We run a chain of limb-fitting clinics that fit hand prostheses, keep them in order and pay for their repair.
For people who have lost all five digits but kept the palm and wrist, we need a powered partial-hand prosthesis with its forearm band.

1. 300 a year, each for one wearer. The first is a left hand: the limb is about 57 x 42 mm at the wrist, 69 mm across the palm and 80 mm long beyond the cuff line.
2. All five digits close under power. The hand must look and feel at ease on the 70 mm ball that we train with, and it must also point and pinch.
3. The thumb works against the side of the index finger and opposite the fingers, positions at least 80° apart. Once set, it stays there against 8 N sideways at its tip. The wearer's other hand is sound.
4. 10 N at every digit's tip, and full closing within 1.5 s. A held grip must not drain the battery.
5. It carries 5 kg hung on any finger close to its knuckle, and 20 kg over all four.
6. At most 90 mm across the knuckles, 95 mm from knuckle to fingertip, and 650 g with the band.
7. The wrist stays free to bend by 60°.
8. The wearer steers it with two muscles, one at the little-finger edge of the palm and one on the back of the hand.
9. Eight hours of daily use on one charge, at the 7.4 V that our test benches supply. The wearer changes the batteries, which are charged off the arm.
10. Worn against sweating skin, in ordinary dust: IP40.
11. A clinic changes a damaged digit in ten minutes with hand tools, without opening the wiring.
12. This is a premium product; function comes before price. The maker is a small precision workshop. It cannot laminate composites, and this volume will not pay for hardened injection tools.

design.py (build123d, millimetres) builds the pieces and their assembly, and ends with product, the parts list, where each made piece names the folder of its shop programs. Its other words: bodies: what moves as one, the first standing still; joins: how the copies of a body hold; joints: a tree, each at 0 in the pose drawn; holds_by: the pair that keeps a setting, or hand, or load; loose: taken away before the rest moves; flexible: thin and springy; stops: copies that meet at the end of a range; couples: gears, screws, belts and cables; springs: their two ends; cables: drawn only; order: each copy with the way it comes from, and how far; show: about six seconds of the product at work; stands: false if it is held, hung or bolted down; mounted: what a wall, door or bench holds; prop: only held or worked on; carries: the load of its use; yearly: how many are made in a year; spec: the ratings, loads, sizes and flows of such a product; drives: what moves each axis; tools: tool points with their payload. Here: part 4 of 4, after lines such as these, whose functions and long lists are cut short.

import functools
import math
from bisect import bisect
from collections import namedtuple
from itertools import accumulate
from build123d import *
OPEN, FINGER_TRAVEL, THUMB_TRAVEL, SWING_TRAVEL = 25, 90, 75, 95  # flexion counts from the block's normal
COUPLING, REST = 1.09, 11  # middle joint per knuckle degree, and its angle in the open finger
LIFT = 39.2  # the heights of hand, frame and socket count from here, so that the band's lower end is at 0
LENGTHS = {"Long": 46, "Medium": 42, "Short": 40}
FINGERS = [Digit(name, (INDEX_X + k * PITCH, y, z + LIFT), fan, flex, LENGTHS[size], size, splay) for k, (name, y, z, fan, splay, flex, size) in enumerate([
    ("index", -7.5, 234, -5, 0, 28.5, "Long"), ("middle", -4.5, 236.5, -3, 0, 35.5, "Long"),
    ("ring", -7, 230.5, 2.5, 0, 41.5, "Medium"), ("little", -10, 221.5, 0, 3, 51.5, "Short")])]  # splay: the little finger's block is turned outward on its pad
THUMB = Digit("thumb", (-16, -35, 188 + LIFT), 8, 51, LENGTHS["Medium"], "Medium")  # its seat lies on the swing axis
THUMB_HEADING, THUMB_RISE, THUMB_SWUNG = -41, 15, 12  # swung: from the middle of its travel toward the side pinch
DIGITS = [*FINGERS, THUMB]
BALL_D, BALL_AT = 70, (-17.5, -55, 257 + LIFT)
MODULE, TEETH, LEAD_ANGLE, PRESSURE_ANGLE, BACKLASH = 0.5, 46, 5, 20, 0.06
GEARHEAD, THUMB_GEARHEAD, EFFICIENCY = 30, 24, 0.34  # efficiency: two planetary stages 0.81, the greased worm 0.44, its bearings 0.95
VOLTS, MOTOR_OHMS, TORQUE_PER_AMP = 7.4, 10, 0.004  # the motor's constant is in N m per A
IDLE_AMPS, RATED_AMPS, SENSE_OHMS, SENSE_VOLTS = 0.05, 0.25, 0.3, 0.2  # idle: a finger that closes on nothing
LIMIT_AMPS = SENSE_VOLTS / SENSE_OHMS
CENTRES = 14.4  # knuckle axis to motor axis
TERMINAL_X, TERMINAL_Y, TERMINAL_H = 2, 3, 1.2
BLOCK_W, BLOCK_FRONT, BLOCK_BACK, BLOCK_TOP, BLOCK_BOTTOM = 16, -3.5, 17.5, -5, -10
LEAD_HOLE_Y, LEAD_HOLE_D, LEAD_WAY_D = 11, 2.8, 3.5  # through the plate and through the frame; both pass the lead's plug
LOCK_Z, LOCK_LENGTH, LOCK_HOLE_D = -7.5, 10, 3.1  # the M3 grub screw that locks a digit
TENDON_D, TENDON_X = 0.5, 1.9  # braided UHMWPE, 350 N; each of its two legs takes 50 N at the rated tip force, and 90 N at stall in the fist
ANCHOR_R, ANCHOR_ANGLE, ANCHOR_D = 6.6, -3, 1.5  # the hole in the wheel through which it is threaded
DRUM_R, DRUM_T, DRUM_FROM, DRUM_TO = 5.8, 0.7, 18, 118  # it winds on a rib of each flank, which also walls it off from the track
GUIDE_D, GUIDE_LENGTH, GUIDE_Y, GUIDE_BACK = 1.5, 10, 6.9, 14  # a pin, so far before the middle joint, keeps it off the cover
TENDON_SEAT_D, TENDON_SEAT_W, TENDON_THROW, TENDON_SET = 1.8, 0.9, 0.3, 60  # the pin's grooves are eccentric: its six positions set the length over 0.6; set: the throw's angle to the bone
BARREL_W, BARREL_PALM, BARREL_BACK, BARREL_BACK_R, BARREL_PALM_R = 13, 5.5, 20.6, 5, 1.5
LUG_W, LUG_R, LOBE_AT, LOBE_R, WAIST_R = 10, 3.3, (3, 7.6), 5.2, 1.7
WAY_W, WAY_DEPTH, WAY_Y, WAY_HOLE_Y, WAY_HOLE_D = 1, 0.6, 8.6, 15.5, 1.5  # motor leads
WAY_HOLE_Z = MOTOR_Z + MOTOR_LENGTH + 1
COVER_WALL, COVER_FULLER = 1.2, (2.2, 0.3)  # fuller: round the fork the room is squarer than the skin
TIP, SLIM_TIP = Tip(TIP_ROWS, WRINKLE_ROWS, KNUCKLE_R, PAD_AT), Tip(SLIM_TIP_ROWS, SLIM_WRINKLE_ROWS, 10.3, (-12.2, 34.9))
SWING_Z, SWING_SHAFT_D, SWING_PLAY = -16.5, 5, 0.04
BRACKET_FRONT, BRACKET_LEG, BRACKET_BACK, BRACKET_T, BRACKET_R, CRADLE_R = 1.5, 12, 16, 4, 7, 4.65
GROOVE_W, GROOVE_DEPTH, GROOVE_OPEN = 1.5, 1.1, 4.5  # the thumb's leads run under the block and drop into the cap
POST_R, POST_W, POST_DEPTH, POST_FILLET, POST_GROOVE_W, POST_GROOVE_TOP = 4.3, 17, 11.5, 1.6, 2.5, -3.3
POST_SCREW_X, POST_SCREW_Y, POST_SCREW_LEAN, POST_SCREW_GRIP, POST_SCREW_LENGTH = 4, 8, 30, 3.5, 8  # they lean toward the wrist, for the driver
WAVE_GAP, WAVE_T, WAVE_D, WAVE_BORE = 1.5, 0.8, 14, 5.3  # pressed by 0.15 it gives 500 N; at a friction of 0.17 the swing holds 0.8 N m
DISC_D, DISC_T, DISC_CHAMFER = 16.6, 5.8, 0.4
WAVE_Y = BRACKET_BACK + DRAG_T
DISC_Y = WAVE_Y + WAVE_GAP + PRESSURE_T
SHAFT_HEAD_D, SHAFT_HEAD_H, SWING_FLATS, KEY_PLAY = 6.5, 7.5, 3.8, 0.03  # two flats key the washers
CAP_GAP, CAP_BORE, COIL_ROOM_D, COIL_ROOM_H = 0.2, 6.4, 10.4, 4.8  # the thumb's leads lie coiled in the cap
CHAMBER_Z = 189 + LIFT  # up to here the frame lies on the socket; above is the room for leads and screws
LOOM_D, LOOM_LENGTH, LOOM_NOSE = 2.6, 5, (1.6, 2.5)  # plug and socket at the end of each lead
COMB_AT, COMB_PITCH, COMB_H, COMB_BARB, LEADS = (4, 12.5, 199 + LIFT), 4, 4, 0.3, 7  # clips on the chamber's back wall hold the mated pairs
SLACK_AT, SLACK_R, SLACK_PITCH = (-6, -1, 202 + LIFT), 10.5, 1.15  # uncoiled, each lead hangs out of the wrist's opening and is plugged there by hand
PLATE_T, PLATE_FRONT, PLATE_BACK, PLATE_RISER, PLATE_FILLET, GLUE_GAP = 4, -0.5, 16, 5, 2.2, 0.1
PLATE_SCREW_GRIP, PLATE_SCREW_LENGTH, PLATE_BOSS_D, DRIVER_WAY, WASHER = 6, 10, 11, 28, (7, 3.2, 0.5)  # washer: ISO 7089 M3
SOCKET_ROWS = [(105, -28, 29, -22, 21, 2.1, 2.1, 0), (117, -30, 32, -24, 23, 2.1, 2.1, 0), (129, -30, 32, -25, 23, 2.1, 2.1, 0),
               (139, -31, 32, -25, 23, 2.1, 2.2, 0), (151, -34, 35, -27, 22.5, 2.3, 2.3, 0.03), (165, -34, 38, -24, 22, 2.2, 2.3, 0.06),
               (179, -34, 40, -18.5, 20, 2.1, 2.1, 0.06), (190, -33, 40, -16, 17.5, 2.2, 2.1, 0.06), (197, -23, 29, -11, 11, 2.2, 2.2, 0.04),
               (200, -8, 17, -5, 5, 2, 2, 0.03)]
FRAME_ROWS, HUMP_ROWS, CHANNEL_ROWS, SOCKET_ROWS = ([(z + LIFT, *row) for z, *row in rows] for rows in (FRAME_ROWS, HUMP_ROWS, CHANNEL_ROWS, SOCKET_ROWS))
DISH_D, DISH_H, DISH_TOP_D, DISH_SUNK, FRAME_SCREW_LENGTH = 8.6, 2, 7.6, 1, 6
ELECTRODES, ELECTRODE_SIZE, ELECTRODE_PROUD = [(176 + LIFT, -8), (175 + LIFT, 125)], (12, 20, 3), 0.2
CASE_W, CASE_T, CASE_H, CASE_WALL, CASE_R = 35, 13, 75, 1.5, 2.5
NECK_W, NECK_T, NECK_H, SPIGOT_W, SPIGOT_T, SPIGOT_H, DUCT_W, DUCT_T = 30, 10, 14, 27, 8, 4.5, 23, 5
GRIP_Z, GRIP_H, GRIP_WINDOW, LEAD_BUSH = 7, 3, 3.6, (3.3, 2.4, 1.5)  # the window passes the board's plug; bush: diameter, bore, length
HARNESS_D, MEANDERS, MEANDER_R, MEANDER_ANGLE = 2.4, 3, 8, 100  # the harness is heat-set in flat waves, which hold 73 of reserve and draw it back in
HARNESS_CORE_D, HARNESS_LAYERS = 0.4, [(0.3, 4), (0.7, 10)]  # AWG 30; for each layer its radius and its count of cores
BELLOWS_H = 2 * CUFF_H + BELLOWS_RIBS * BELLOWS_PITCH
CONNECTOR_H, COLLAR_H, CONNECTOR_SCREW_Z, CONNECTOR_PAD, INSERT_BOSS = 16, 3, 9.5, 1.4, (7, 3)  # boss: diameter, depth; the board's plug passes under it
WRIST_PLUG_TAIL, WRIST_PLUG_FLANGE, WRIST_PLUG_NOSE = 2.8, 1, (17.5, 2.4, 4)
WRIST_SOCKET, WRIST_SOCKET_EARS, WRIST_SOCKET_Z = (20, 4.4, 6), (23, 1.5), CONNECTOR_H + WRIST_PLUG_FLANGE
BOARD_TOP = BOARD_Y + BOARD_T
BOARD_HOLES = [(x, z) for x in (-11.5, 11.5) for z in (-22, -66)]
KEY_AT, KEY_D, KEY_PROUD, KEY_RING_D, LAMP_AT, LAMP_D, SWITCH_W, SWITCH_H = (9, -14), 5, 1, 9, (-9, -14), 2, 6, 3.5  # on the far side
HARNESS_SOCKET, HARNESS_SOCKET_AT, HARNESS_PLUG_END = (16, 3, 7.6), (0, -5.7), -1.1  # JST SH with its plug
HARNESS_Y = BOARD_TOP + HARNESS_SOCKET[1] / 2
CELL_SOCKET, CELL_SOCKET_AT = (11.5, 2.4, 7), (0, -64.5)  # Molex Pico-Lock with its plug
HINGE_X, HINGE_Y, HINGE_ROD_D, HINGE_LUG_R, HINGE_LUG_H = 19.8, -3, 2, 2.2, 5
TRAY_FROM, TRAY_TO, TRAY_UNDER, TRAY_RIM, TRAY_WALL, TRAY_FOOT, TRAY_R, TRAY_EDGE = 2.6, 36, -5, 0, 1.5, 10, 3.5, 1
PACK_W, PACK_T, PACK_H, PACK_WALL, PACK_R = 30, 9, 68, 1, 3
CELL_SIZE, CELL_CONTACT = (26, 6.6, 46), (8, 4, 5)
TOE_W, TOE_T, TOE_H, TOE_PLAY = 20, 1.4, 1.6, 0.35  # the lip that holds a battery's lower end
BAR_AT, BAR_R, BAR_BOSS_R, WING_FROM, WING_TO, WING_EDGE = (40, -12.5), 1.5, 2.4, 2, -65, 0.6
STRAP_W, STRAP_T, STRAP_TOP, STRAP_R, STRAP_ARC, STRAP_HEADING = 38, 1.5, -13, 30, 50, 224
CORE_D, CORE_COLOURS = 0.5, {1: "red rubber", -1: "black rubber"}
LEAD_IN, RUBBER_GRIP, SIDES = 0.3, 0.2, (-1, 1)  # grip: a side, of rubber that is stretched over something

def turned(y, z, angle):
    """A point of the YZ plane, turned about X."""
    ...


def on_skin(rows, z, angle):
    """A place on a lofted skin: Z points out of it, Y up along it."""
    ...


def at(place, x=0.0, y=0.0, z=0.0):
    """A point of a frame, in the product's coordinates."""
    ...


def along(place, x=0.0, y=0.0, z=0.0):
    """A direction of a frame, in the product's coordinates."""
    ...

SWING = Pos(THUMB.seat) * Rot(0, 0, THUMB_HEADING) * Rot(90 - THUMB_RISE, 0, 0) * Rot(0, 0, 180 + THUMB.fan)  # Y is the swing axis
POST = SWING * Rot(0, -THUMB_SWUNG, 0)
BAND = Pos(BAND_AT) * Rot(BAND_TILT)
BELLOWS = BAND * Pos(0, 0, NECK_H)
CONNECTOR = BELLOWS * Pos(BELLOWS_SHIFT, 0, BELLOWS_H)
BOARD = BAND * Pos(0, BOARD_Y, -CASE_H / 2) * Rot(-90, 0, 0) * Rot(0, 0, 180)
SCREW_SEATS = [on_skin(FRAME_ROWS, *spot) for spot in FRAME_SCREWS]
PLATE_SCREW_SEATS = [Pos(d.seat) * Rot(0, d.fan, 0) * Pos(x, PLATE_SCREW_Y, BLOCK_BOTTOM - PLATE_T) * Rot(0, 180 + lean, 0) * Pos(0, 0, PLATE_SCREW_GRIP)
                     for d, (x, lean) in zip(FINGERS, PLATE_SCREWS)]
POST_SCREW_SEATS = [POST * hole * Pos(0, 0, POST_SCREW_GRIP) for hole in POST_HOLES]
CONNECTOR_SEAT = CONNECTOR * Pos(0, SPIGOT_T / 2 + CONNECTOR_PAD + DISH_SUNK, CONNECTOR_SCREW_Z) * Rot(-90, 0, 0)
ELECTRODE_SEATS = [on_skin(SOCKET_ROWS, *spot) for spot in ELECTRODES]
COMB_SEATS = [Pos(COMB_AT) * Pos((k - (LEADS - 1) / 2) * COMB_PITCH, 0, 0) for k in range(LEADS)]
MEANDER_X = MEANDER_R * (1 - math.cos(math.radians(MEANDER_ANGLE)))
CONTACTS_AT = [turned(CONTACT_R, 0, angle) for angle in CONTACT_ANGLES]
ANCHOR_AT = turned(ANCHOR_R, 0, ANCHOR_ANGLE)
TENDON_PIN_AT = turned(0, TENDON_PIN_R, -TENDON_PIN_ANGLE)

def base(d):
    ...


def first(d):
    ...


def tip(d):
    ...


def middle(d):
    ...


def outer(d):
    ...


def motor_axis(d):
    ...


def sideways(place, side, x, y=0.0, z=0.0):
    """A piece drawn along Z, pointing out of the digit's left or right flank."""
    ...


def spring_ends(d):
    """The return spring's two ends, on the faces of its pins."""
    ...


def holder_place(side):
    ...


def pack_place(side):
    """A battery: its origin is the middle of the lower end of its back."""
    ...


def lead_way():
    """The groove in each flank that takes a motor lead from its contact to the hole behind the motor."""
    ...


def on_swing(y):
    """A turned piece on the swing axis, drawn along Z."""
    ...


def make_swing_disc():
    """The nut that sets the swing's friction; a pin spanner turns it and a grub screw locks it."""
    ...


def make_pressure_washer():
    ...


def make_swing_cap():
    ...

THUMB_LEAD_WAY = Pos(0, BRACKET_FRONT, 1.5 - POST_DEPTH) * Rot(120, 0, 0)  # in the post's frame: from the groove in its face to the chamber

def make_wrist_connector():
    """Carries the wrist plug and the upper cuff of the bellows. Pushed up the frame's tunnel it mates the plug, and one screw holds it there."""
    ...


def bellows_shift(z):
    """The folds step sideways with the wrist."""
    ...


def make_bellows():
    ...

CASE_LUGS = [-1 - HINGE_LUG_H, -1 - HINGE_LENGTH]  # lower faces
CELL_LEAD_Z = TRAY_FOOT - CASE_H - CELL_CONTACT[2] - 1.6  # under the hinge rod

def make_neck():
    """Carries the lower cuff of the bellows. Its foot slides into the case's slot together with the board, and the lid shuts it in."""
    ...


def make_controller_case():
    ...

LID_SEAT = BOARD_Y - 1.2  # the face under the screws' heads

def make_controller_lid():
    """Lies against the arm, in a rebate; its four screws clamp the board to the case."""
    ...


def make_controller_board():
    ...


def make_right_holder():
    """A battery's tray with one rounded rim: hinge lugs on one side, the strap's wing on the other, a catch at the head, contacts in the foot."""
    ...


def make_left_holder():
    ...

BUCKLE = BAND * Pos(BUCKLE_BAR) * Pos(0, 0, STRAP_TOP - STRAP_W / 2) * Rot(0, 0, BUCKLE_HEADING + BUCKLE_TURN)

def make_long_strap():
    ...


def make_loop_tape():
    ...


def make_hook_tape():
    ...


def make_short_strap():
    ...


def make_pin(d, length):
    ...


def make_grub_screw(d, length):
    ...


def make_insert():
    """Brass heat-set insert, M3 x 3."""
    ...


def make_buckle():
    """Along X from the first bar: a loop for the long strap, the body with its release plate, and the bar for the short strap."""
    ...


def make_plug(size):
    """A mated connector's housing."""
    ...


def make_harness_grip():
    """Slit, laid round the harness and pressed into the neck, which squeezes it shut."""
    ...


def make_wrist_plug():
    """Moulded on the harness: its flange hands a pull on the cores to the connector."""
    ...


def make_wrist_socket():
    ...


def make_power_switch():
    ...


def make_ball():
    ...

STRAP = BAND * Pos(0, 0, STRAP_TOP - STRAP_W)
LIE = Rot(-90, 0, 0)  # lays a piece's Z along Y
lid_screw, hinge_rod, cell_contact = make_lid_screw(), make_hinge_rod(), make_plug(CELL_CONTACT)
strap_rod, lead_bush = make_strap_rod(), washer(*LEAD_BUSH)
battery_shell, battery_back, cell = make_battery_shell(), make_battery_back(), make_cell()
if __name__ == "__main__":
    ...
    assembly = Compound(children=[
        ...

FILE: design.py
        on_swing(WAVE_Y + WAVE_GAP) * make_pressure_washer(),  # Pressure washer-1
        on_swing(DISC_Y) * make_swing_disc(),  # Swing disc-1
        on_swing(DISC_Y + DISC_T / 2) * Pos(SWING_SHAFT_D / 2 - SWING_PLAY / 2 + 5, 0, 0) * Rot(0, 90, 0) * make_grub_screw(2.5, 5),  # Disc screw-1
        on_swing(BRACKET_FRONT) * Rot(180, 0, 0) * make_swing_cap(),  # Swing cap-1
        CONNECTOR * make_wrist_connector(),  # Wrist connector-1
        CONNECTOR * Pos(0, SPIGOT_T / 2, CONNECTOR_SCREW_Z) * LIE * make_insert(),  # Connector insert-1
        CONNECTOR * make_wrist_plug(),  # Wrist plug-1
        CONNECTOR * make_wrist_socket(),  # Wrist socket-1
        BELLOWS * make_bellows(),  # Bellows-1
        BAND * make_neck(),  # Neck-1
        BAND * make_controller_case(),  # Controller case-1
        BAND * make_controller_lid(),  # Controller lid-1
        BOARD * make_controller_board(),  # Controller board-1
        *[BAND * Pos(x, LID_SEAT, z) * Rot(90, 0, 0) * lid_screw for x, z in BOARD_HOLES],  # Lid screw
        BAND * Pos(HARNESS_SOCKET_AT[0], HARNESS_Y, HARNESS_PLUG_END - HARNESS_SOCKET[2] / 2) * make_plug(HARNESS_SOCKET),  # Harness socket-1
        BAND * Pos(CELL_SOCKET_AT[0], BOARD_TOP + CELL_SOCKET[1] / 2, CELL_SOCKET_AT[1]) * make_plug(CELL_SOCKET),  # Cell socket-1
        BAND * Pos(0, 0, GRIP_Z) * make_harness_grip(),  # Harness grip-1
        *[sideways(BAND, s, CASE_W / 2 - CASE_WALL, BOARD_TOP + 1.2, CELL_LEAD_Z) * lead_bush for s in SIDES],  # Lead bush
        BAND * Pos(KEY_AT[0], BOARD_TOP, KEY_AT[1]) * LIE * make_power_switch(),  # Power switch-1
        BAND * Pos(LAMP_AT[0], CASE_T / 2 - 6, LAMP_AT[1]) * LIE * make_pin(LAMP_D, 6),  # Light pipe-1
        *[BAND * Pos(s * HINGE_X, HINGE_Y, CASE_LUGS[1]) * hinge_rod for s in SIDES],  # Hinge rod
        holder_place(-1) * make_left_holder(),  # Left holder-1
        holder_place(1) * make_right_holder(),  # Right holder-1
        *[holder_place(s) * Pos(s * BAR_AT[0], BAR_AT[1], WING_TO) * strap_rod for s in SIDES],  # Strap rod
        *[pack_place(s) * battery_shell for s in SIDES],  # Battery shell
        *[pack_place(s) * battery_back for s in SIDES],  # Battery back
        *[pack_place(s) * cell for s in SIDES],  # Cell
        *[pack_place(s) * Pos(0, 2 + GLUE_GAP + CELL_CONTACT[1] / 2, -CELL_CONTACT[2] / 2) * cell_contact for s in SIDES],  # Cell contact
        STRAP * make_long_strap(),  # Long strap-1
        STRAP * make_loop_tape(),  # Loop tape-1
        STRAP * make_hook_tape(),  # Hook tape-1
        STRAP * make_short_strap(),  # Short strap-1
        BUCKLE * make_buckle(),  # Buckle-1
        Pos(BALL_AT) * make_ball(),  # Ball-1
    ])


# ================================================================ product
def copy_of(piece, d):
    return f"{piece}-{DIGITS.index(d) + 1}"


def pair_of(piece, d):
    """A digit's two copies: left and right, or the motor's side and the tail's."""
    return [f"{piece}-{2 * DIGITS.index(d) + k}" for k in (1, 2)]


def contacts_of(d):
    """The left pair, then the right."""
    return [f"Sprung contact-{4 * DIGITS.index(d) + k}" for k in range(1, 5)]


def own(piece, d):
    return f"{d.name.capitalize()} {piece}-1"


def phalanx_of(d):
    return f"{d.size} phalanx-{[e for e in DIGITS if e.size == d.size].index(d) + 1}"


def shroud_of(d):
    return "Thumb shroud-1" if d is THUMB else copy_of("Knuckle shroud", d)


def tip_of(d):
    return "Thumb tip-1" if d is THUMB else "Slim outer phalanx-1" if tip(d) is SLIM_TIP else copy_of("Outer phalanx", d)


def block_of(d):
    return "Thumb block-1" if d is THUMB else copy_of("Knuckle block", d)


def motor_of(d):
    """Its case and its shaft."""
    return ["Thumb gearmotor-1", "Thumb gearmotor shaft-1"] if d is THUMB else [copy_of("Gearmotor", d), copy_of("Gearmotor shaft", d)]


def knuckle_of(d):
    return "thumb flexion" if d is THUMB else f"{d.name} knuckle"


def base_body(d):
    return "thumb base" if d is THUMB else "frame"


def made(name, material, finish, **more):
    return {name: {"folder": name.lower().replace(" ", "_"), "material": material, "finish": finish, **more}}


def bodies():
    out = {"frame": [], "ball": ["Ball-1"]}
    out["thumb base"] = ["Thumb bracket-1", "Thumb shroud-1", "Thumb block-1", *(copy_of(p, THUMB) for p in ("Digit socket", "Digit plug", "Lock screw", "Wheel sector", "Knuckle rod")),
                         *(c for p in ("Block screw", "Track film", "Contact track") for c in pair_of(p, THUMB))]
    for d in DIGITS:
        out[f"{d.name} first"] = [phalanx_of(d), own("cover", d), motor_of(d)[0], *contacts_of(d), *(c for p in ("Knuckle bush", "Thrust seat") for c in pair_of(p, d)),
                                  *(copy_of(p, d) for p in ("Middle rod", "Stop pin", "Tail bush", "Worm plate"))]
        out[f"{d.name} worm"] = [copy_of("Worm", d), *pair_of("Thrust race", d), motor_of(d)[1]]
        if d is THUMB:
            out["thumb first"].append(tip_of(d))
        else:
            out[f"{d.name} first"].append(copy_of("Guide pin", d))
            out[f"{d.name} outer"] = [tip_of(d), own("spring", d), copy_of("Tendon pin", d), copy_of("Spring pin", d)]
    return out


def digit_joins(d):
    phalanx, wheel = phalanx_of(d), copy_of("Wheel sector", d)
    joins = [[copy_of("Knuckle rod", d), shroud_of(d), "snap"],
             [motor_of(d)[0], phalanx, "glue"], [own("cover", d), tip_of(d), "press"],
             [copy_of("Digit socket", d), block_of(d), "glue"], [copy_of("Digit plug", d), wheel, "glue"],
             *([copy_of(p, d), phalanx, "glue"] for p in ("Middle rod", "Stop pin", "Worm plate")),
             *([c, phalanx, "press"] for c in (*pair_of("Knuckle bush", d), copy_of("Tail bush", d))),
             *([c, phalanx, "glue"] for c in contacts_of(d)),
             *([c, copy_of("Digit plug", d), "solder"] for c in pair_of("Contact track", d)),
             *([c, wheel, "glue"] for c in pair_of("Track film", d)),
             *([a, b, "glue"] for a, b in zip(pair_of("Contact track", d), pair_of("Track film", d)))]
    if d is THUMB:
        return joins + [[copy_of(p, d), tip_of(d), "glue"] for p in ("Middle rod", "Stop pin")]
    return joins + [[copy_of("Tendon pin", d), tip_of(d), "press"], [copy_of("Spring pin", d), tip_of(d), "glue"], [copy_of("Guide pin", d), phalanx, "glue"], [own("cover", d), phalanx, "press"]]


def digit_joints(d):
    opened, travel = OPEN - d.flex, THUMB_TRAVEL if d is THUMB else FINGER_TRAVEL
    joints = [{"name": knuckle_of(d), "type": "hinge", "on": base_body(d), "moves": f"{d.name} first", "at": at(base(d)), "axis": along(base(d), x=1),
               "range": [opened, opened + travel]},
              {"name": f"{d.name} worm", "type": "hinge", "on": f"{d.name} first", "moves": f"{d.name} worm", "at": at(motor_axis(d)), "axis": along(first(d), z=1)}]
    if d is not THUMB:
        joints.append({"name": f"{d.name} middle joint", "type": "hinge", "on": f"{d.name} first", "moves": f"{d.name} outer", "at": at(middle(d)),
                       "axis": along(base(d), x=1), "range": [COUPLING * opened, COUPLING * (opened + travel)], "flexes": own("cover", d)})
    return joints


def put(copies, place=None, way=(0, 0, 1), travel=30, **more):
    """A step of the assembly; the way it comes from is given in a frame."""
    return {"put": [copies] if isinstance(copies, str) else copies, **({"from": along(place, *way), "travel": travel} if place else {}), **more}


def put_by(copies, place, *moves):
    """A step with several straight moves, from its place outward."""
    return {"put": [copies] if isinstance(copies, str) else copies, "path": [list((place * Pos(m)).position - place.position) for m in moves]}

def digit_steps(d):
    p, wheel, drive_train = first(d), f"{d.name} wheel", f"{d.name} drive"
    flanks = lambda piece: [put(c, p, (s, 0, 0), 12) for s, c in zip(SIDES, pair_of(piece, d))]
    front_thrust, tail_thrust = map(list, zip(pair_of("Thrust race", d), pair_of("Thrust seat", d)))
    # The tracks' tails are soldered to the plug, and the tendon is threaded through the wheel, while the wheel lies on the bench.
    # The worm goes on the motor's shaft in plain view, and the stack into the phalanx as one. Mesh and bearings get PTFE grease, the tracks contact grease.
    steps = [{"group": wheel, "steps": [put(copy_of("Wheel sector", d)), *flanks("Track film"), *flanks("Contact track"), put(copy_of("Digit plug", d), base(d), (0, 1, 0), 12)]},
             {"group": drive_train, "steps": [put(motor_of(d)), *(put(c, p, (0, 0, -1), 12) for c in (copy_of("Worm plate", d), front_thrust, copy_of("Worm", d), tail_thrust))]},
             put(phalanx_of(d)), *(put(c, p, travel=70) for c in (copy_of("Tail bush", d), f"@{drive_train}")),
             put(f"@{wheel}", p, (0, -1, 0)), *flanks("Knuckle bush"), put(contacts_of(d)[:2], p, (-1, 0, 0), 12), put(contacts_of(d)[2:], p, (1, 0, 0), 12),
             put(copy_of("Knuckle rod", d), p, (1, 0, 0), 20)]
    pins = lambda *pieces: [put(copy_of(pin, d), p, (1, 0, 0), 18) for pin in pieces]
    if d is THUMB:
        steps += [put(tip_of(d), p), *pins("Middle rod", "Stop pin")]
    else:
        steps += [put(shroud_of(d), base(d), (0, 1, 0), 40), *pins("Guide pin"), {"group": f"{d.name} tip", "steps": [put(tip_of(d)), *pins("Tendon pin", "Spring pin")]},
                  put(f"@{d.name} tip", outer(d)), *pins("Middle rod", "Stop pin"), put(own("spring", d), outer(d), (0, 1, 0), 15)]
    return {"group": d.name, "steps": [*steps, put(own("cover", d), p, travel=80)]}


def seat_steps(d):
    return [put(block_of(d), base(d)), put([*pair_of("Block screw", d), copy_of("Digit socket", d)], base(d))]


def lock_step(d):
    return put(copy_of("Lock screw", d), base(d), (0, -1, 0), 14)


def order():
    rotator = {"group": "rotator", "steps": [
        put("Thumb bracket-1"), *seat_steps(THUMB), digit_steps(THUMB), put("@thumb", base(THUMB)), lock_step(THUMB), put("Thumb shroud-1", base(THUMB), (0, 1, 0), 40),
        put("Friction washer-1", SWING, (0, 0, -1), 15), put("Thumb post-1", POST, (0, 0, -1), 20), put("Swing shaft-1", SWING, (0, -1, 0), 32),
        *(put(c, SWING, (0, 1, 0), 15) for c in ("Drag washer-1", "Wave washer-1", "Pressure washer-1", "Swing disc-1")), put("Disc screw-1", POST, (1, 0, 0), 10),
        put("Swing cap-1", SWING, (0, -1, 0), 15)]}
    socket = {"group": "socket", "steps": [put("Zip-1"), put("Socket-1", in_place="poured")]}  # moulded round the zip
    link = {"group": "link", "steps": [
        put("Wrist connector-1"), put("Connector insert-1", CONNECTOR, (0, 1, 0), 8), put("Wrist plug-1", CONNECTOR, travel=10),
        *(put(c, BAND, (0, 0, -1), 20) for c in ("Bellows-1", "Neck-1", "Harness grip-1"))]}
    band = [put("Controller case-1"), put("Light pipe-1", BAND, (0, 1, 0), 10), *(put(f"Lead bush-{k}", BAND, (s, 0, 0), 8) for k, s in enumerate(SIDES, 1)),
            link, {"group": "board", "steps": [put("Controller board-1"), put(BOARD_PARTS, BAND, (0, 1, 0), 10)]},
            *(put(c, BAND, (0, -1, 0), 20) for c in ("@link", "@board", "Controller lid-1")),  # the harness is plugged into the board in the open, before the two go in
            put([f"Lid screw-{k}" for k in range(1, 5)], BAND, (0, -1, 0), 10)]
    for k, (s, holder) in enumerate(zip(SIDES, ("Left holder-1", "Right holder-1")), 1):
        band += [put(holder, BAND, (s, 0, 0), 20), *(put(f"{c}-{k}", BAND, (0, 0, -1), 80) for c in ("Hinge rod", "Strap rod")), put(f"Cell contact-{k}", pack_place(s), travel=8),
                 {"group": f"battery {k}", "steps": [put(f"Battery shell-{k}"), *(put(f"{c}-{k}", pack_place(s), (0, -1, 0), 12) for c in ("Cell", "Battery back"))]},
                 {**put_by(f"@battery {k}", pack_place(s), (0, 0, 3), (0, 20, 0)),  # toe first, then swung in under the catch
                  "turn": {"at": at(pack_place(s), y=PACK_T - TOE_T - TOE_PLAY), "axis": along(pack_place(s), x=-1), "angle": 11}}]
    strap = {"group": "strap", "steps": [put("Long strap-1"), *(put(c, BAND, travel=STRAP_W + 2) for c in ("Loop tape-1", "Hook tape-1"))]}  # the tapes are sewn on while it lies flat
    band += [put("Buckle-1", BAND, (0, -1, 0)), strap, put("@strap", in_place="threaded"), put("Short strap-1", in_place="threaded")]
    from_inside = lambda copy, seat: put_by(copy, Location(), list(Vector(along(seat, z=-1)) * 18), (0, 0, -90))
    frame_screw = lambda k, seat: [put(f"Dished washer-{k}", seat, travel=8), put(f"Frame screw-{k}", seat, travel=12)]
    # The screws of plate and post are driven through the wrist's opening, before the socket is in.
    inner_screws = lambda piece, seats, before: [put(c, seat, travel=95) for k, seat in enumerate(seats, 1) for c in (f"Washer-{before + k}", f"{piece}-{k}")]
    fingers = [step for d in FINGERS for step in (digit_steps(d), put(f"@{d.name}", base(d), travel=45), lock_step(d))]
    # The loom, a wrist socket with seven branches, is built and tested on the bench. Each lead is plugged to it outside the wrist's opening, then coiled, and the pair clipped in.
    leads = [step for k in range(1, LEADS + 1) for step in ({"group": f"lead {k}", "steps": [put(f"Loom socket-{k}"), put(f"Lead plug-{k}", Location(), travel=8)]},
                                                            put_by(f"@lead {k}", Location(), (0, -6, 0), (0, 0, -90)))]
    return [put("Frame-1"), put("Knuckle plate-1", Location(), travel=45), *inner_screws("Plate screw", PLATE_SCREW_SEATS, 0), *(step for d in FINGERS for step in seat_steps(d)),
            rotator, put("@rotator", POST, travel=30), *inner_screws("Post screw", POST_SCREW_SEATS, len(PLATE_SCREW_SEATS)), *fingers,
            from_inside("Wrist socket-1", CONNECTOR_SEAT), *(from_inside(f"Electrode-{k}", seat) for k, seat in enumerate(ELECTRODE_SEATS, 1)), *leads,
            socket, put("@socket", Location(), (0, 0, -1), 100),
            *(step for k, seat in enumerate(SCREW_SEATS, 1) for step in (from_inside(f"Anchor nut-{k}", seat), *frame_screw(k, seat))),
            {"group": "band", "steps": band}, put("@band", BAND, (0, 0, -1), 40), *frame_screw(len(SCREW_SEATS) + 1, CONNECTOR_SEAT), put("Ball-1", Location(), BALL_WAY, 90)]


def cable(d, finish, *stations):
    """A station is (body, point) or (body, point, direction); without one the cable runs on toward its neighbours."""
    points = [Vector(station[1]) for station in stations]
    legs = [(b - a).normalized() for a, b in zip(points, points[1:])]
    ways = [list(station[2] if len(station) > 2 else (a + b).normalized()) for station, a, b in zip(stations, [legs[0], *legs], [*legs, legs[-1]])]
    return {"d": d, "finish": finish, "through": [[station[0], list(station[1]), way] for station, way in zip(stations, ways)]}


def tendons(d):
    """One pre-stretched cord with a spliced eye at each end. From the wheel's hole each leg runs round its drum, behind the guide pin and to its groove in the tendon pin."""
    r, b, p, out = DRUM_R + TENDON_D / 2, base(d), first(d), []
    leaves = -math.degrees(math.atan2(GUIDE_Y + (GUIDE_D + TENDON_D) / 2 - r, d.length - GUIDE_BACK))
    for s in SIDES:
        x, (y, z) = s * TENDON_X, ANCHOR_AT
        on_drum = lambda body, place, angle: (body, at(place, x, *turned(r, 0, angle)), along(place, 0, *turned(0, 1, angle)))
        out.append(cable(TENDON_D, "#d9cf9a plastic", ("frame", at(b, 0, y, z - (ANCHOR_D - TENDON_D) / 2), along(b, x=s)), on_drum("frame", b, DRUM_FROM), on_drum(f"{d.name} first", p, leaves),
                         (f"{d.name} first", at(p, x, GUIDE_Y + (GUIDE_D + TENDON_D) / 2, d.length - GUIDE_BACK), along(p, z=1)),
                         (f"{d.name} outer", at(outer(d) * Pos(0, *TENDON_PIN_AT), x, *turned(0, TENDON_THROW, TENDON_SET)))))
    return out


def motor_leads(d):
    """From both sprung contacts of a pole, along the groove in the flank, to a terminal of the motor."""
    out = []
    for s in SIDES:
        lug, groove = s * (LUG_W + CORE_D + 0.2) / 2, s * (BARREL_W - WAY_DEPTH) / 2
        start, knee, hole = lead_way()
        diagonal = lambda f: [a + (b - a) * f for a, b in zip(knee, hole)]
        points = [*((lug, *spot) for spot in CONTACTS_AT), (lug, WAY_Y - 1.5, 2), (groove, *start), (groove, WAY_Y, start[1] + 4), (groove, WAY_Y, knee[1] - 5), (groove, WAY_Y, knee[1] - 1.2),
                  (groove, *diagonal(0.13)), (groove, *diagonal(0.45)), (groove, *diagonal(0.8)), (s * (BARREL_W / 2 - 1.2), *hole),
                  (s * (TERMINAL_X + 0.2), CENTRES + TERMINAL_Y - 0.4, WAY_HOLE_Z)]
        out.append(cable(CORE_D, CORE_COLOURS[s], *((f"{d.name} first", at(first(d), *p)) for p in points)))
    return out


def over_socket(z, angle, shift=0.0):
    """A station on the socket, in the frame's chamber or channel."""
    return "frame", at(on_skin(SOCKET_ROWS, z, angle), shift, 0, 0.8)


def loom():
    """From each loom socket down the channel to the wrist socket: two cores for a motor, a three-core lead for an electrode."""
    out = []
    for name, (k, lane, *_) in LEAD_WAYS.items():
        cores = [(1, "grey rubber", 0)] if "electrode" in name else [(CORE_D, CORE_COLOURS[s], s * CORE_APART) for s in SIDES]
        out += [cable(d, finish, ("frame", at(COMB_SEATS[k], side), (0, 0, -1)), *(over_socket(z, 88.5, -lane - side) for z in (CHAMBER_Z + 2, CHAMBER_Z - 9, CHAMBER_Z - 20)),
                      ("frame", at(CONNECTOR, 1.2 * (lane + side), 0, WRIST_SOCKET_Z + WRIST_SOCKET[2]), along(CONNECTOR, z=-1))) for d, finish, side in cores]
    return out


def to_its_plug(name, side=0.0):
    """A lead's stations in the chamber: its way to the coil of slack, more than a turn of that, and over into its plug."""
    k, _, level, start, way = LEAD_WAYS[name]
    coil = [Pos(SLACK_AT) * Rot(0, 0, a) * Pos(SLACK_R + side - 1.3 * (a - start) / 360, 0, level * SLACK_PITCH) for a in range(start, 721, 60)]
    top = 2 * LOOM_LENGTH - 1
    return [*(("frame", (x, y + side, z + LIFT)) for x, y, z in way), *(("frame", at(place), along(place, y=1)) for place in coil),
            ("frame", at(COMB_SEATS[k], side, -3.5, top + 3.5), (0, 1, 0)), ("frame", at(COMB_SEATS[k], side, 0, top), (0, 0, -1))]


def thumb_coil(side):
    """A core of the thumb's leads: forward under the block, a turn and a half round the shaft's head, down the post's face and into the chamber."""
    # The coil winds up and unwinds with the swing: from the head to the cap's wall it gives half a turn.
    groove, wall, coil = BLOCK_BOTTOM - SWING_Z - GROOVE_DEPTH / 2, COIL_ROOM_D / 2 - CORE_D / 2 - 0.05, SHAFT_HEAD_D / 2 + CORE_D + 0.15
    deep, face = BRACKET_FRONT - COIL_ROOM_H + 0.6, BRACKET_FRONT + GROOVE_DEPTH - CORE_D / 2 - 0.1
    stations = [(base_body(THUMB), at(SWING, side, y, z), along(SWING, y=-1)) for y, z in ((LEAD_HOLE_Y, groove), (GROOVE_OPEN + 0.5, groove), (BRACKET_FRONT, wall), (deep + 1.7, wall))]
    for k in range(12):
        place = POST * Rot(0, THUMB_SWUNG + 22 + 44 * k, 0)
        stations.append(("frame", at(place, 0, deep + side + 0.16 * k, max(coil, wall - 0.35 * k)), along(place, x=1, y=0.05)))
    return [*stations, ("frame", at(POST, side, face - 1.5, -coil), along(POST, y=1)),
            *(("frame", at(POST, side, face, z), along(POST, z=-1)) for z in (-coil - 1.5, 3 - POST_DEPTH)),
            *(("frame", at(POST * THUMB_LEAD_WAY, side, 0, z), along(POST * THUMB_LEAD_WAY, z=1)) for z in (1, 9))]


def hand_leads(d):
    """From the digit's socket into the frame's chamber, to its plug."""
    out, b = [], base(d)
    for s in SIDES:
        side = s * CORE_APART
        start = thumb_coil(side) if d is THUMB else [("frame", at(b, side, LEAD_HOLE_Y, z), along(b, z=-1)) for z in (BLOCK_BOTTOM, BLOCK_BOTTOM - LEAD_DROPS[d.name])]
        out.append(cable(CORE_D, CORE_COLOURS[s], *start, *to_its_plug(d.name, side)))
    return out


def electrode_leads():
    return [cable(1, "grey rubber", *(("frame", at(seat, 0, ELECTRODE_SIZE[1] / 2 + y, z), along(seat, y=1)) for y, z in ((0, 0), (2, 0.5), (5, 0.5))),
                  *to_its_plug(f"electrode {k}")) for k, seat in enumerate(ELECTRODE_SEATS, 1)]


def wrist_harness():
    """A cable of 14 fine-stranded cores in a sprung polyurethane sheath: from the wrist plug, in waves through connector, bellows and neck, and through its grip.
    There the sheath ends, and the cores fan out to the board's plug."""
    rise, down = MEANDER_R * math.sin(math.radians(MEANDER_ANGLE)), (0, 0, -1)
    top, foot = BELLOWS_H + CONNECTOR_H - WRIST_PLUG_TAIL, GRIP_Z + GRIP_H + CASE_WALL - NECK_H
    way = []
    for k in range(4 * MEANDERS):  # a crest, then the turn between two crests
        z, sign = foot + (4 * MEANDERS - k) * rise, 1 if k % 4 < 2 else -1
        y = -DUCT_T / 5 if z > BELLOWS_H else 0  # under the insert's boss
        heading = turned(0, -1, -sign * MEANDER_ANGLE)
        way.append((BELLOWS, bellows_shift(z), y, z, (heading[0], 0, heading[1])) if k % 2 else (BELLOWS, bellows_shift(z) + sign * MEANDER_X, y, z if k else top, down))
    way += [(BELLOWS, MEANDER_X, 0, foot, down), (BAND, MEANDER_X, 0, GRIP_Z, down)]
    station = lambda place, x, y, z, heading, u=0, v=0: ("frame", at(place * Pos(Vector(heading).cross(Vector(0, 1, 0)) * u), x, y + v, z), along(place, *heading))
    lay, cores = sorted(turned(r, 0, 360 * (k + 0.5) / count) for r, count in HARNESS_LAYERS for k in range(count)), []
    for k, (u, v) in enumerate(lay):
        x = k - (len(lay) - 1) / 2
        cores.append(cable(HARNESS_CORE_D, CORE_COLOURS[SIDES[k % 2]], *(station(*s, u, v) for s in way),
                           station(BAND, (MEANDER_X + u + x) / 2, (v + HARNESS_Y) / 2, (GRIP_Z + HARNESS_PLUG_END) / 2, (x - MEANDER_X - u, 0, -GRIP_Z / 2)),
                           station(BAND, x, HARNESS_Y, HARNESS_PLUG_END, down)))
    return [cable(HARNESS_D, "black rubber", *(station(*s) for s in way)), *cores]


def cell_leads():
    """From each holder's contacts, under the hinge rod, to the socket on the board."""
    out, centre, y = [], (TRAY_FROM + TRAY_TO) / 2, TRAY_UNDER + TRAY_WALL + 2 + CELL_CONTACT[1] / 2
    for s in SIDES:
        for pole in SIDES:
            z, holder, x = CELL_LEAD_Z + pole * 0.6, holder_place(s), s * (1.5 + 0.75 * pole)
            stations = [(at(holder, s * (centre - 2 * pole), y, CELL_LEAD_Z + 1 if pole > 0 else z), along(holder, x=-s)), (at(holder, s * (TRAY_FROM + 1), y, z), along(holder, x=-s)),
                        (at(BAND, s * CASE_W / 2, BOARD_TOP + 1.2, z), along(BAND, x=-s)), (at(BAND, x + s * 5, BOARD_TOP + 1.2, z), along(BAND, x=-s)),
                        (at(BAND, x, BOARD_TOP + 1.2, CELL_SOCKET_AT[1] - CELL_SOCKET[2] / 2), along(BAND, z=1))]
            out.append(cable(1.1, CORE_COLOURS[pole], *(("frame", *station) for station in stations)))
    return out


def drive(d):
    ratio = TEETH * (THUMB_GEARHEAD if d is THUMB else GEARHEAD)
    rated, peak = (round(amps * TORQUE_PER_AMP * ratio * EFFICIENCY, 2) for amps in (RATED_AMPS, LIMIT_AMPS))
    speed = math.degrees((VOLTS - IDLE_AMPS * MOTOR_OHMS) / TORQUE_PER_AMP / ratio)
    return {"joint": knuckle_of(d), "by": motor_of(d), "rated": rated, "peak": peak, "speed": round(speed),
            "brake": True}  # there is no brake but the worm, which locks itself


def grip(knuckles, thumb, swing):
    return {**{knuckle_of(d): OPEN + a - d.flex for d, a in zip(DIGITS, (*knuckles, thumb))}, "thumb swing": swing - THUMB_SWUNG}


BALL_WAY = (-0.3, -0.9, 0.3)
# For each lead: its clip in the comb, its branch's lane in the channel, its level in the coil, the angle at which it enters that, and its way there
LEAD_WAYS = {"electrode 2": (0, -5.6, 1, 180, [(-17.5, 11, 197.5)]), "thumb": (1, -3.8, 2, 360, [(-5, -15, 198), (2, -8, 203)]), "index": (2, -2.2, 6, 240, []),
             "middle": (3, -0.4, 5, 180, [(-6, 8.5, 209)]), "ring": (4, 1.6, 4, 120, [(11, 6.5, 207), (0, 9, 206.6)]),
             "little": (5, 3.6, 3, 120, [(33, 3.5, 200.5), (19, 6.5, 202), (0, 9.5, 205.4)]), "electrode 1": (6, 5.6, 0, 120, [(37, 2, 195), (27, 6, 199), (14, 8, 200.5), (0, 9.5, 202)])}
LEAD_DROPS, CORE_APART = {"index": 8, "middle": 13, "ring": 9, "little": 7}, CORE_D / 2 + 0.05  # from a block's underside to the chamber
NYLON, STEEL, ANODISED = "#1d1d1f plastic", "stainless steel", "#242427 anodised"
BOARD_PARTS = ["Harness socket-1", "Cell socket-1", "Power switch-1"]

product = {
    "name": "Powered partial-hand prosthesis with forearm band",
    "yearly": 300,
    "pieces": {
        **made("Frame", "PA12", "#34a31b paint"),
        **made("Socket", "silicone", "#3a3436 rubber"),
        **made("Knuckle plate", "aluminium 6061-T6", "aluminium"),
        **made("Dished washer", "stainless steel 303", STEEL),
        **made("Anchor nut", "stainless steel 303", STEEL),
        **made("Knuckle block", "aluminium 7075-T6", "aluminium"),
        **made("Thumb block", "aluminium 7075-T6", "aluminium"),
        **made("Wheel sector", "phosphor bronze", "bronze"),
        **made("Track film", "PET", "#b5651d plastic"),
        **made("Contact track", "phosphor bronze", "gold"),
        **made("Knuckle shroud", "PA12", NYLON),
        **made("Thumb shroud", "PA12", NYLON),
        **{k: v for size in LENGTHS for k, v in made(f"{size} phalanx", "aluminium 7075-T6", ANODISED).items()},
        **made("Worm", "stainless steel 420", STEEL),
        **made("Worm plate", "phosphor bronze", "bronze"),
        **made("Tail bush", "phosphor bronze", "bronze"),
        **made("Outer phalanx", "PA12", NYLON),
        **made("Slim outer phalanx", "PA12", NYLON),
        **made("Tendon pin", "stainless steel 303", STEEL),
        **made("Thumb tip", "PA12", NYLON),
        **{k: v for d in FINGERS for k, v in made(f"{d.name.capitalize()} spring", "spring steel", "steel").items()},
        **{k: v for d in DIGITS for k, v in made(f"{d.name.capitalize()} cover", "silicone", "#2b2829 rubber").items()},
        **made("Thumb bracket", "aluminium 7075-T6", "aluminium"),
        **made("Thumb post", "stainless steel 303", STEEL),
        **made("Swing shaft", "alloy steel 42CrMo4", "nickel"),
        **made("Friction washer", "phosphor bronze", "bronze"),
        **made("Drag washer", "phosphor bronze", "bronze"),
        **made("Pressure washer", "stainless steel 304", STEEL),
        **made("Swing disc", "aluminium 7075-T6", ANODISED),
        **made("Swing cap", "acetal (POM)", NYLON),
        **made("Wrist connector", "PA12", NYLON),
        **made("Bellows", "rubber EPDM", "#3c3c40 rubber"),
        **made("Neck", "PA12", NYLON),
        **made("Controller case", "PA12", "#3f403d plastic"),
        **made("Controller lid", "PA12", "#3f403d plastic"),
        **made("Controller board", "FR4", "green"),
        **made("Hinge rod", "stainless steel 304", STEEL),
        **made("Strap rod", "stainless steel 304", STEEL),
        **made("Left holder", "PA12", "#4a4b4a plastic"),
        **made("Right holder", "PA12", "#4a4b4a plastic"),
        **made("Battery shell", "PA12", "#8f8f98 plastic"),
        **made("Battery back", "PA12", "#8f8f98 plastic"),
        **made("Long strap", "fabric", "black fabric"),
        **made("Short strap", "fabric", "black fabric"),
        # The machine screws and grub screws go in with medium threadlocker.
        "Frame screw": {"bought": f"ISO10642 M3x{FRAME_SCREW_LENGTH}", "finish": STEEL},
        "Plate screw": {"bought": f"ISO4762 M3x{PLATE_SCREW_LENGTH}", "finish": STEEL},
        "Post screw": {"bought": f"ISO7380 M3x{POST_SCREW_LENGTH}", "finish": STEEL},
        "Washer": {"bought": "ISO7089 M3", "finish": STEEL},
        "Block screw": {"bought": "ISO4762 M2x6", "finish": STEEL},
        "Lock screw": {"bought": f"hexalobular set screw DIN 34827 M3 x {LOCK_LENGTH}, T6", "material": "steel", "finish": "blackened steel",
                       "threads": [{"male": True, "d": 3, "pitch": 0.5, "from": [0, 0, 0], "to": [0, 0, -LOCK_LENGTH]}]},
        "Disc screw": {"bought": "ISO4026 M2.5x5", "finish": "blackened steel"},
        "Lid screw": {"bought": "TAPPING 2.2x9.5"},
        "Connector insert": {"bought": "INSERT M3x3"},
        "Knuckle rod": {"bought": "hardened dowel pin ISO 8734 3 x 14", "material": "steel", "finish": "steel"},
        "Middle rod": {"bought": "hardened dowel pin ISO 8734 2 x 14", "material": "steel", "finish": "steel"},
        "Stop pin": {"bought": "ISO2338 2x14"},
        "Guide pin": {"bought": "ISO2338 1.5x10", "finish": STEEL},
        "Spring pin": {"bought": "ISO2338 2x8"},
        **{name: {"bought": "thrust ball bearing F3-6M, 3 x 6 x 2.8, 350 N static", "material": "stainless steel 420", "finish": STEEL} for name in ("Thrust race", "Thrust seat")},
        "Knuckle bush": {"bought": "flanged polymer plain bush 3 x 4.5 x 3", "material": "acetal (POM)", "finish": NYLON, "grams": 0.05},
        "Digit socket": {"bought": "keyed round socket 3 x 5 with potted leads, 2 poles, 1.27 pitch, 2 A", "material": "PA6", "finish": NYLON, "grams": 0.06},
        "Digit plug": {"bought": "pin header with locating tongue and solder tags, 2 poles, 1.27 pitch, 2 A", "material": "PA6", "finish": NYLON, "grams": 0.04},
        "Sprung contact": {"bought": "rolling-ball spring contact in insulating sleeve, hard gold on nickel, 1.5 x 2.9 as fitted, 3.4 free, 2 A", "material": "brass", "finish": "gold", "grams": 0.03},
        **{name + part: {"bought": f"coreless DC motor 10 x 16, wound for {VOLTS} V, {MOTOR_OHMS} ohm, 1.3 W, with two-stage planetary gearhead 10 x 12, {ratio}:1",
                         "material": "steel", "finish": "steel", "grams": grams}
           for name, ratio in (("Gearmotor", GEARHEAD), ("Thumb gearmotor", THUMB_GEARHEAD)) for part, grams in (("", 12), (" shaft", 0.08))},
        "Wave washer": {"bought": "two-wave spring washer for friction hinges, double-D hole 5.3, 14 x 0.8", "material": "spring steel", "finish": "steel", "flexible": True},
        "Electrode": {"bought": "flat myoelectrode with amplifier and three domed contacts, 3.3 V", "material": "ABS", "finish": "grey plastic", "grams": 2},
        "Zip": {"bought": "closed-end zip on tapes 16 wide, with slider and pull", "material": "fabric", "finish": "#2a2524 plastic", "grams": 1},
        "Lead plug": {"bought": "keyed round miniature plug 2.6, overmoulded, 3 poles, 1 A", "material": "TPE", "finish": "grey rubber", "grams": 0.05},
        "Loom socket": {"bought": "keyed round miniature socket 2.6, overmoulded, 3 poles, 1 A", "material": "TPE", "finish": "black rubber", "grams": 0.05},
        "Wrist plug": {"bought": "keyed blind-mate plug moulded on the harness, 14 poles, 1.25 pitch, 1 A", "material": "PA6", "finish": NYLON, "grams": 0.8},
        "Wrist socket": {"bought": "keyed blind-mate socket with mounting ears, 14 poles, 1.25 pitch, 1 A", "material": "PA6", "finish": "white plastic", "grams": 0.6},
        "Harness socket": {"bought": "keyed socket and plug JST SH, 14 poles, 1 A", "material": "PA6", "finish": "white plastic", "grams": 0.4},
        "Cell socket": {"bought": "keyed socket and plug Molex Pico-Lock 1.5, 4 poles, 3.5 A", "material": "PA6", "finish": NYLON, "grams": 0.3},
        "Power switch": {"bought": "momentary tactile switch 6 x 6 with round cap 5, 12 V 50 mA", "material": "PA6", "finish": NYLON, "grams": 0.25},
        "Harness grip": {"bought": "slit strain-relief bush for a cable of 2.4", "material": "TPE", "finish": "black rubber", "grams": 0.5},
        "Lead bush": {"bought": "cable grommet 3.3 x 2.4", "material": "rubber EPDM", "finish": "black rubber", "grams": 0.01},
        "Light pipe": {"bought": "light pipe 2 x 6", "material": "PC", "finish": "clear"},
        "Cell": {"bought": "lithium-polymer cell 3.7 V 800 mAh 5 A with protection board, thermistor and low-charge light", "material": "aluminium", "finish": "aluminium", "grams": 16},
        "Cell contact": {"bought": "sprung battery connector, 2 poles, 1.2 stroke, 5 A", "material": "PA6", "finish": NYLON, "grams": 0.3},
        **{f"{kind} tape": {"bought": f"sew-on {kind.lower()} tape 38 wide, of a hook-and-loop fastener", "material": "fabric", "finish": "black fabric"} for kind in ("Hook", "Loop")},
        "Buckle": {"bought": "flat quick-release buckle for 38 mm webbing", "material": "acetal (POM)", "finish": "#2a2a2c plastic", "grams": 5},
        "Ball": {"bought": "foam ball 70", "material": "foam", "finish": "#ece6ee plastic", "grams": 22, "prop": True},
    },
    "bodies": bodies(),
    "joins": [
        *(join for d in DIGITS for join in digit_joins(d)),
        ["Knuckle plate-1", "Frame-1", "glue"], ["Thumb post-1", "Frame-1", "glue"],
        ["Swing shaft-1", "Thumb post-1", "press"], ["Swing cap-1", "Swing shaft-1", "press"],  # the cap on the knurled head
        ["Zip-1", "Socket-1", "overmould"], *([c, "Socket-1", "press"] for c in ("Electrode-1", "Electrode-2")),
        *(join for k in range(1, LEADS + 1) for join in ([f"Loom socket-{k}", "Frame-1", "snap"], [f"Lead plug-{k}", f"Loom socket-{k}", "press"])),
        ["Wrist socket-1", "Frame-1", "glue"], ["Wrist plug-1", "Wrist connector-1", "glue"],
        ["Connector insert-1", "Wrist connector-1", "press"],  # knurled and set with heat
        *(["Bellows-1", c, "glue"] for c in ("Wrist connector-1", "Neck-1")),  # each cuff is bonded over its barb
        ["Harness grip-1", "Neck-1", "press"],
        *([c, "Controller case-1", "glue"] for c in ("Light pipe-1", "Lead bush-1", "Lead bush-2")),
        *([c, "Controller board-1", "solder"] for c in BOARD_PARTS),
        *(join for k, holder in enumerate(("Left holder-1", "Right holder-1"), 1) for join in (
            [f"Hinge rod-{k}", "Controller case-1", "glue"], [f"Strap rod-{k}", holder, "glue"], [f"Cell contact-{k}", holder, "glue"],
            [f"Battery shell-{k}", holder, "snap"], [f"Battery back-{k}", f"Battery shell-{k}", "glue"], [f"Cell-{k}", f"Battery back-{k}", "glue"])),
        ["Long strap-1", "Strap rod-2", "tie"], ["Short strap-1", "Strap rod-1", "tie"], ["Short strap-1", "Buckle-1", "tie"],  # loops, sewn shut round the bars
        *([c, "Long strap-1", "sew"] for c in ("Hook tape-1", "Loop tape-1")),
        ["Long strap-1", "Buckle-1", "tie"]],  # it is drawn through the buckle and closed on itself by its two tapes
    "joints": [
        {"name": "thumb swing", "type": "hinge", "on": "frame", "moves": "thumb base", "at": at(SWING, y=BRACKET_LEG), "axis": along(SWING, y=1),
         "range": [-SWING_TRAVEL / 2 - THUMB_SWUNG, SWING_TRAVEL / 2 - THUMB_SWUNG], "holds_by": ["Drag washer-1", "Thumb bracket-1"]},
        *(joint for d in DIGITS for joint in digit_joints(d)),
        {"name": "ball", "type": "slide", "on": "frame", "moves": "ball", "at": list(BALL_AT), "axis": list(BALL_WAY), "range": [0, 150], "loose": True}],
    "stops": [*({"joint": "thumb swing", "at": s * SWING_TRAVEL / 2 - THUMB_SWUNG, "between": ["Thumb bracket-1", "Thumb post-1"]} for s in SIDES),
              {"joint": knuckle_of(THUMB), "at": OPEN + THUMB_TRAVEL - THUMB.flex, "between": [phalanx_of(THUMB), block_of(THUMB)]}],
    "couples": [
        *({"follows": f"{d.name} worm", "drive": knuckle_of(d), "ratio": TEETH, "between": [copy_of("Worm", d), copy_of("Wheel sector", d)]} for d in DIGITS),
        *({"follows": f"{d.name} middle joint", "drive": knuckle_of(d), "ratio": COUPLING, "cable": True} for d in FINGERS)],
    "springs": [{"copy": own("spring", d), "from": [f"{d.name} first", list(spring_ends(d)[0])], "to": [f"{d.name} outer", list(spring_ends(d)[1])]} for d in FINGERS],
    "drives": [drive(d) for d in DIGITS],
    "tools": [{"on": tip_of(d), "at": at(first(d), 0, 8, 60) if d is THUMB else at(outer(d), 0, tip(d).pad[0] + COVER_WALL + 0.3, tip(d).pad[1]), "payload_kg": 1} for d in DIGITS],

    # Supply: two cells of 3.7 V in series, 7.4 V and 5 A at most, through the cell socket (3.5 A), a 4 A fuse and a P-channel switch. The power key turns
    #   the switch on and the controller holds it; a second press, or the watchdog, lets it go, which cuts the drives.
    #   3.3 V, 30 mA from a regulator for the controller, the radio and both electrodes.
    # Motors: five H-bridges of MOSFETs (AO3401A and AO3400A, 4 A), each with a demultiplexer that lets only one diagonal conduct. The controller sets speed and
    #   force by the width of its pulses, reads each bridge's sense resistor through a filter, and holds it to 0.67 A: 3.3 A for all five. The windings alone pass
    #   0.8 A from full cells, in plugs of 1 A. It stops a motor at stall: on the object, on the palm, on the thumb's lip, or, at a third of the current, with
    #   the phalanx on the digit's foot.
    #   There are no encoders, and the worms are the brakes.
    #   Each pair: harness socket, harness, wrist plug and socket, loom, loom socket and lead plug, hand lead, the digit's socket and plug, tracks, sprung contacts, motor leads.
    # Electrodes: a three-core lead each (3.3 V, ground, signal) to its lead plug, through the loom to the wrist socket, and on to two analogue inputs.
    "cables": [*(c for d in FINGERS for c in tendons(d)), *(c for d in DIGITS for c in (*motor_leads(d), *hand_leads(d))),
               *electrode_leads(), *loom(), *wrist_harness(), *cell_leads()],
    "order": order(),
    "show": [{"move": grip((0, 0, 0, 0), 0, THUMB_SWUNG), "seconds": 0.6},  # let go
             {"move": {"ball": 120}, "seconds": 0.6},
             {"move": grip((0, 58, 58, 58), 0, SWING_TRAVEL / 2), "seconds": 0.9},  # point
             {"move": grip((50, 58, 58, 58), 70, SWING_TRAVEL / 2), "seconds": 0.9},  # side pinch
             {"move": grip((0, 0, 0, 0), 0, -30), "seconds": 0.9},
             {"move": grip((30, 32, 0, 0), 36, -30), "seconds": 0.6},  # three-finger pinch
             {"move": grip((0, 0, 0, 0), 0, THUMB_SWUNG), "seconds": 0.6},
             {"move": {"ball": 0}, "seconds": 0.6},
             {"move": {knuckle_of(d): 0 for d in DIGITS}, "seconds": 0.6}],  # take the ball
    "carries": [{"on": [phalanx_of(d)], "newtons": 50, "way": along(first(d), y=1)} for d in FINGERS],  # 5 kg a finger near its knuckle, 20 kg in all
    "stands": False,
    "mounted": ["Socket-1", "Controller lid-1"],  # the wearer's hand and forearm hold these
    "spec": {"grams": 570, "volts": VOLTS, "ip": 40, "run_hours": 8},  # the mass is an estimate: five digits, frame, socket, band, cells and ball
}
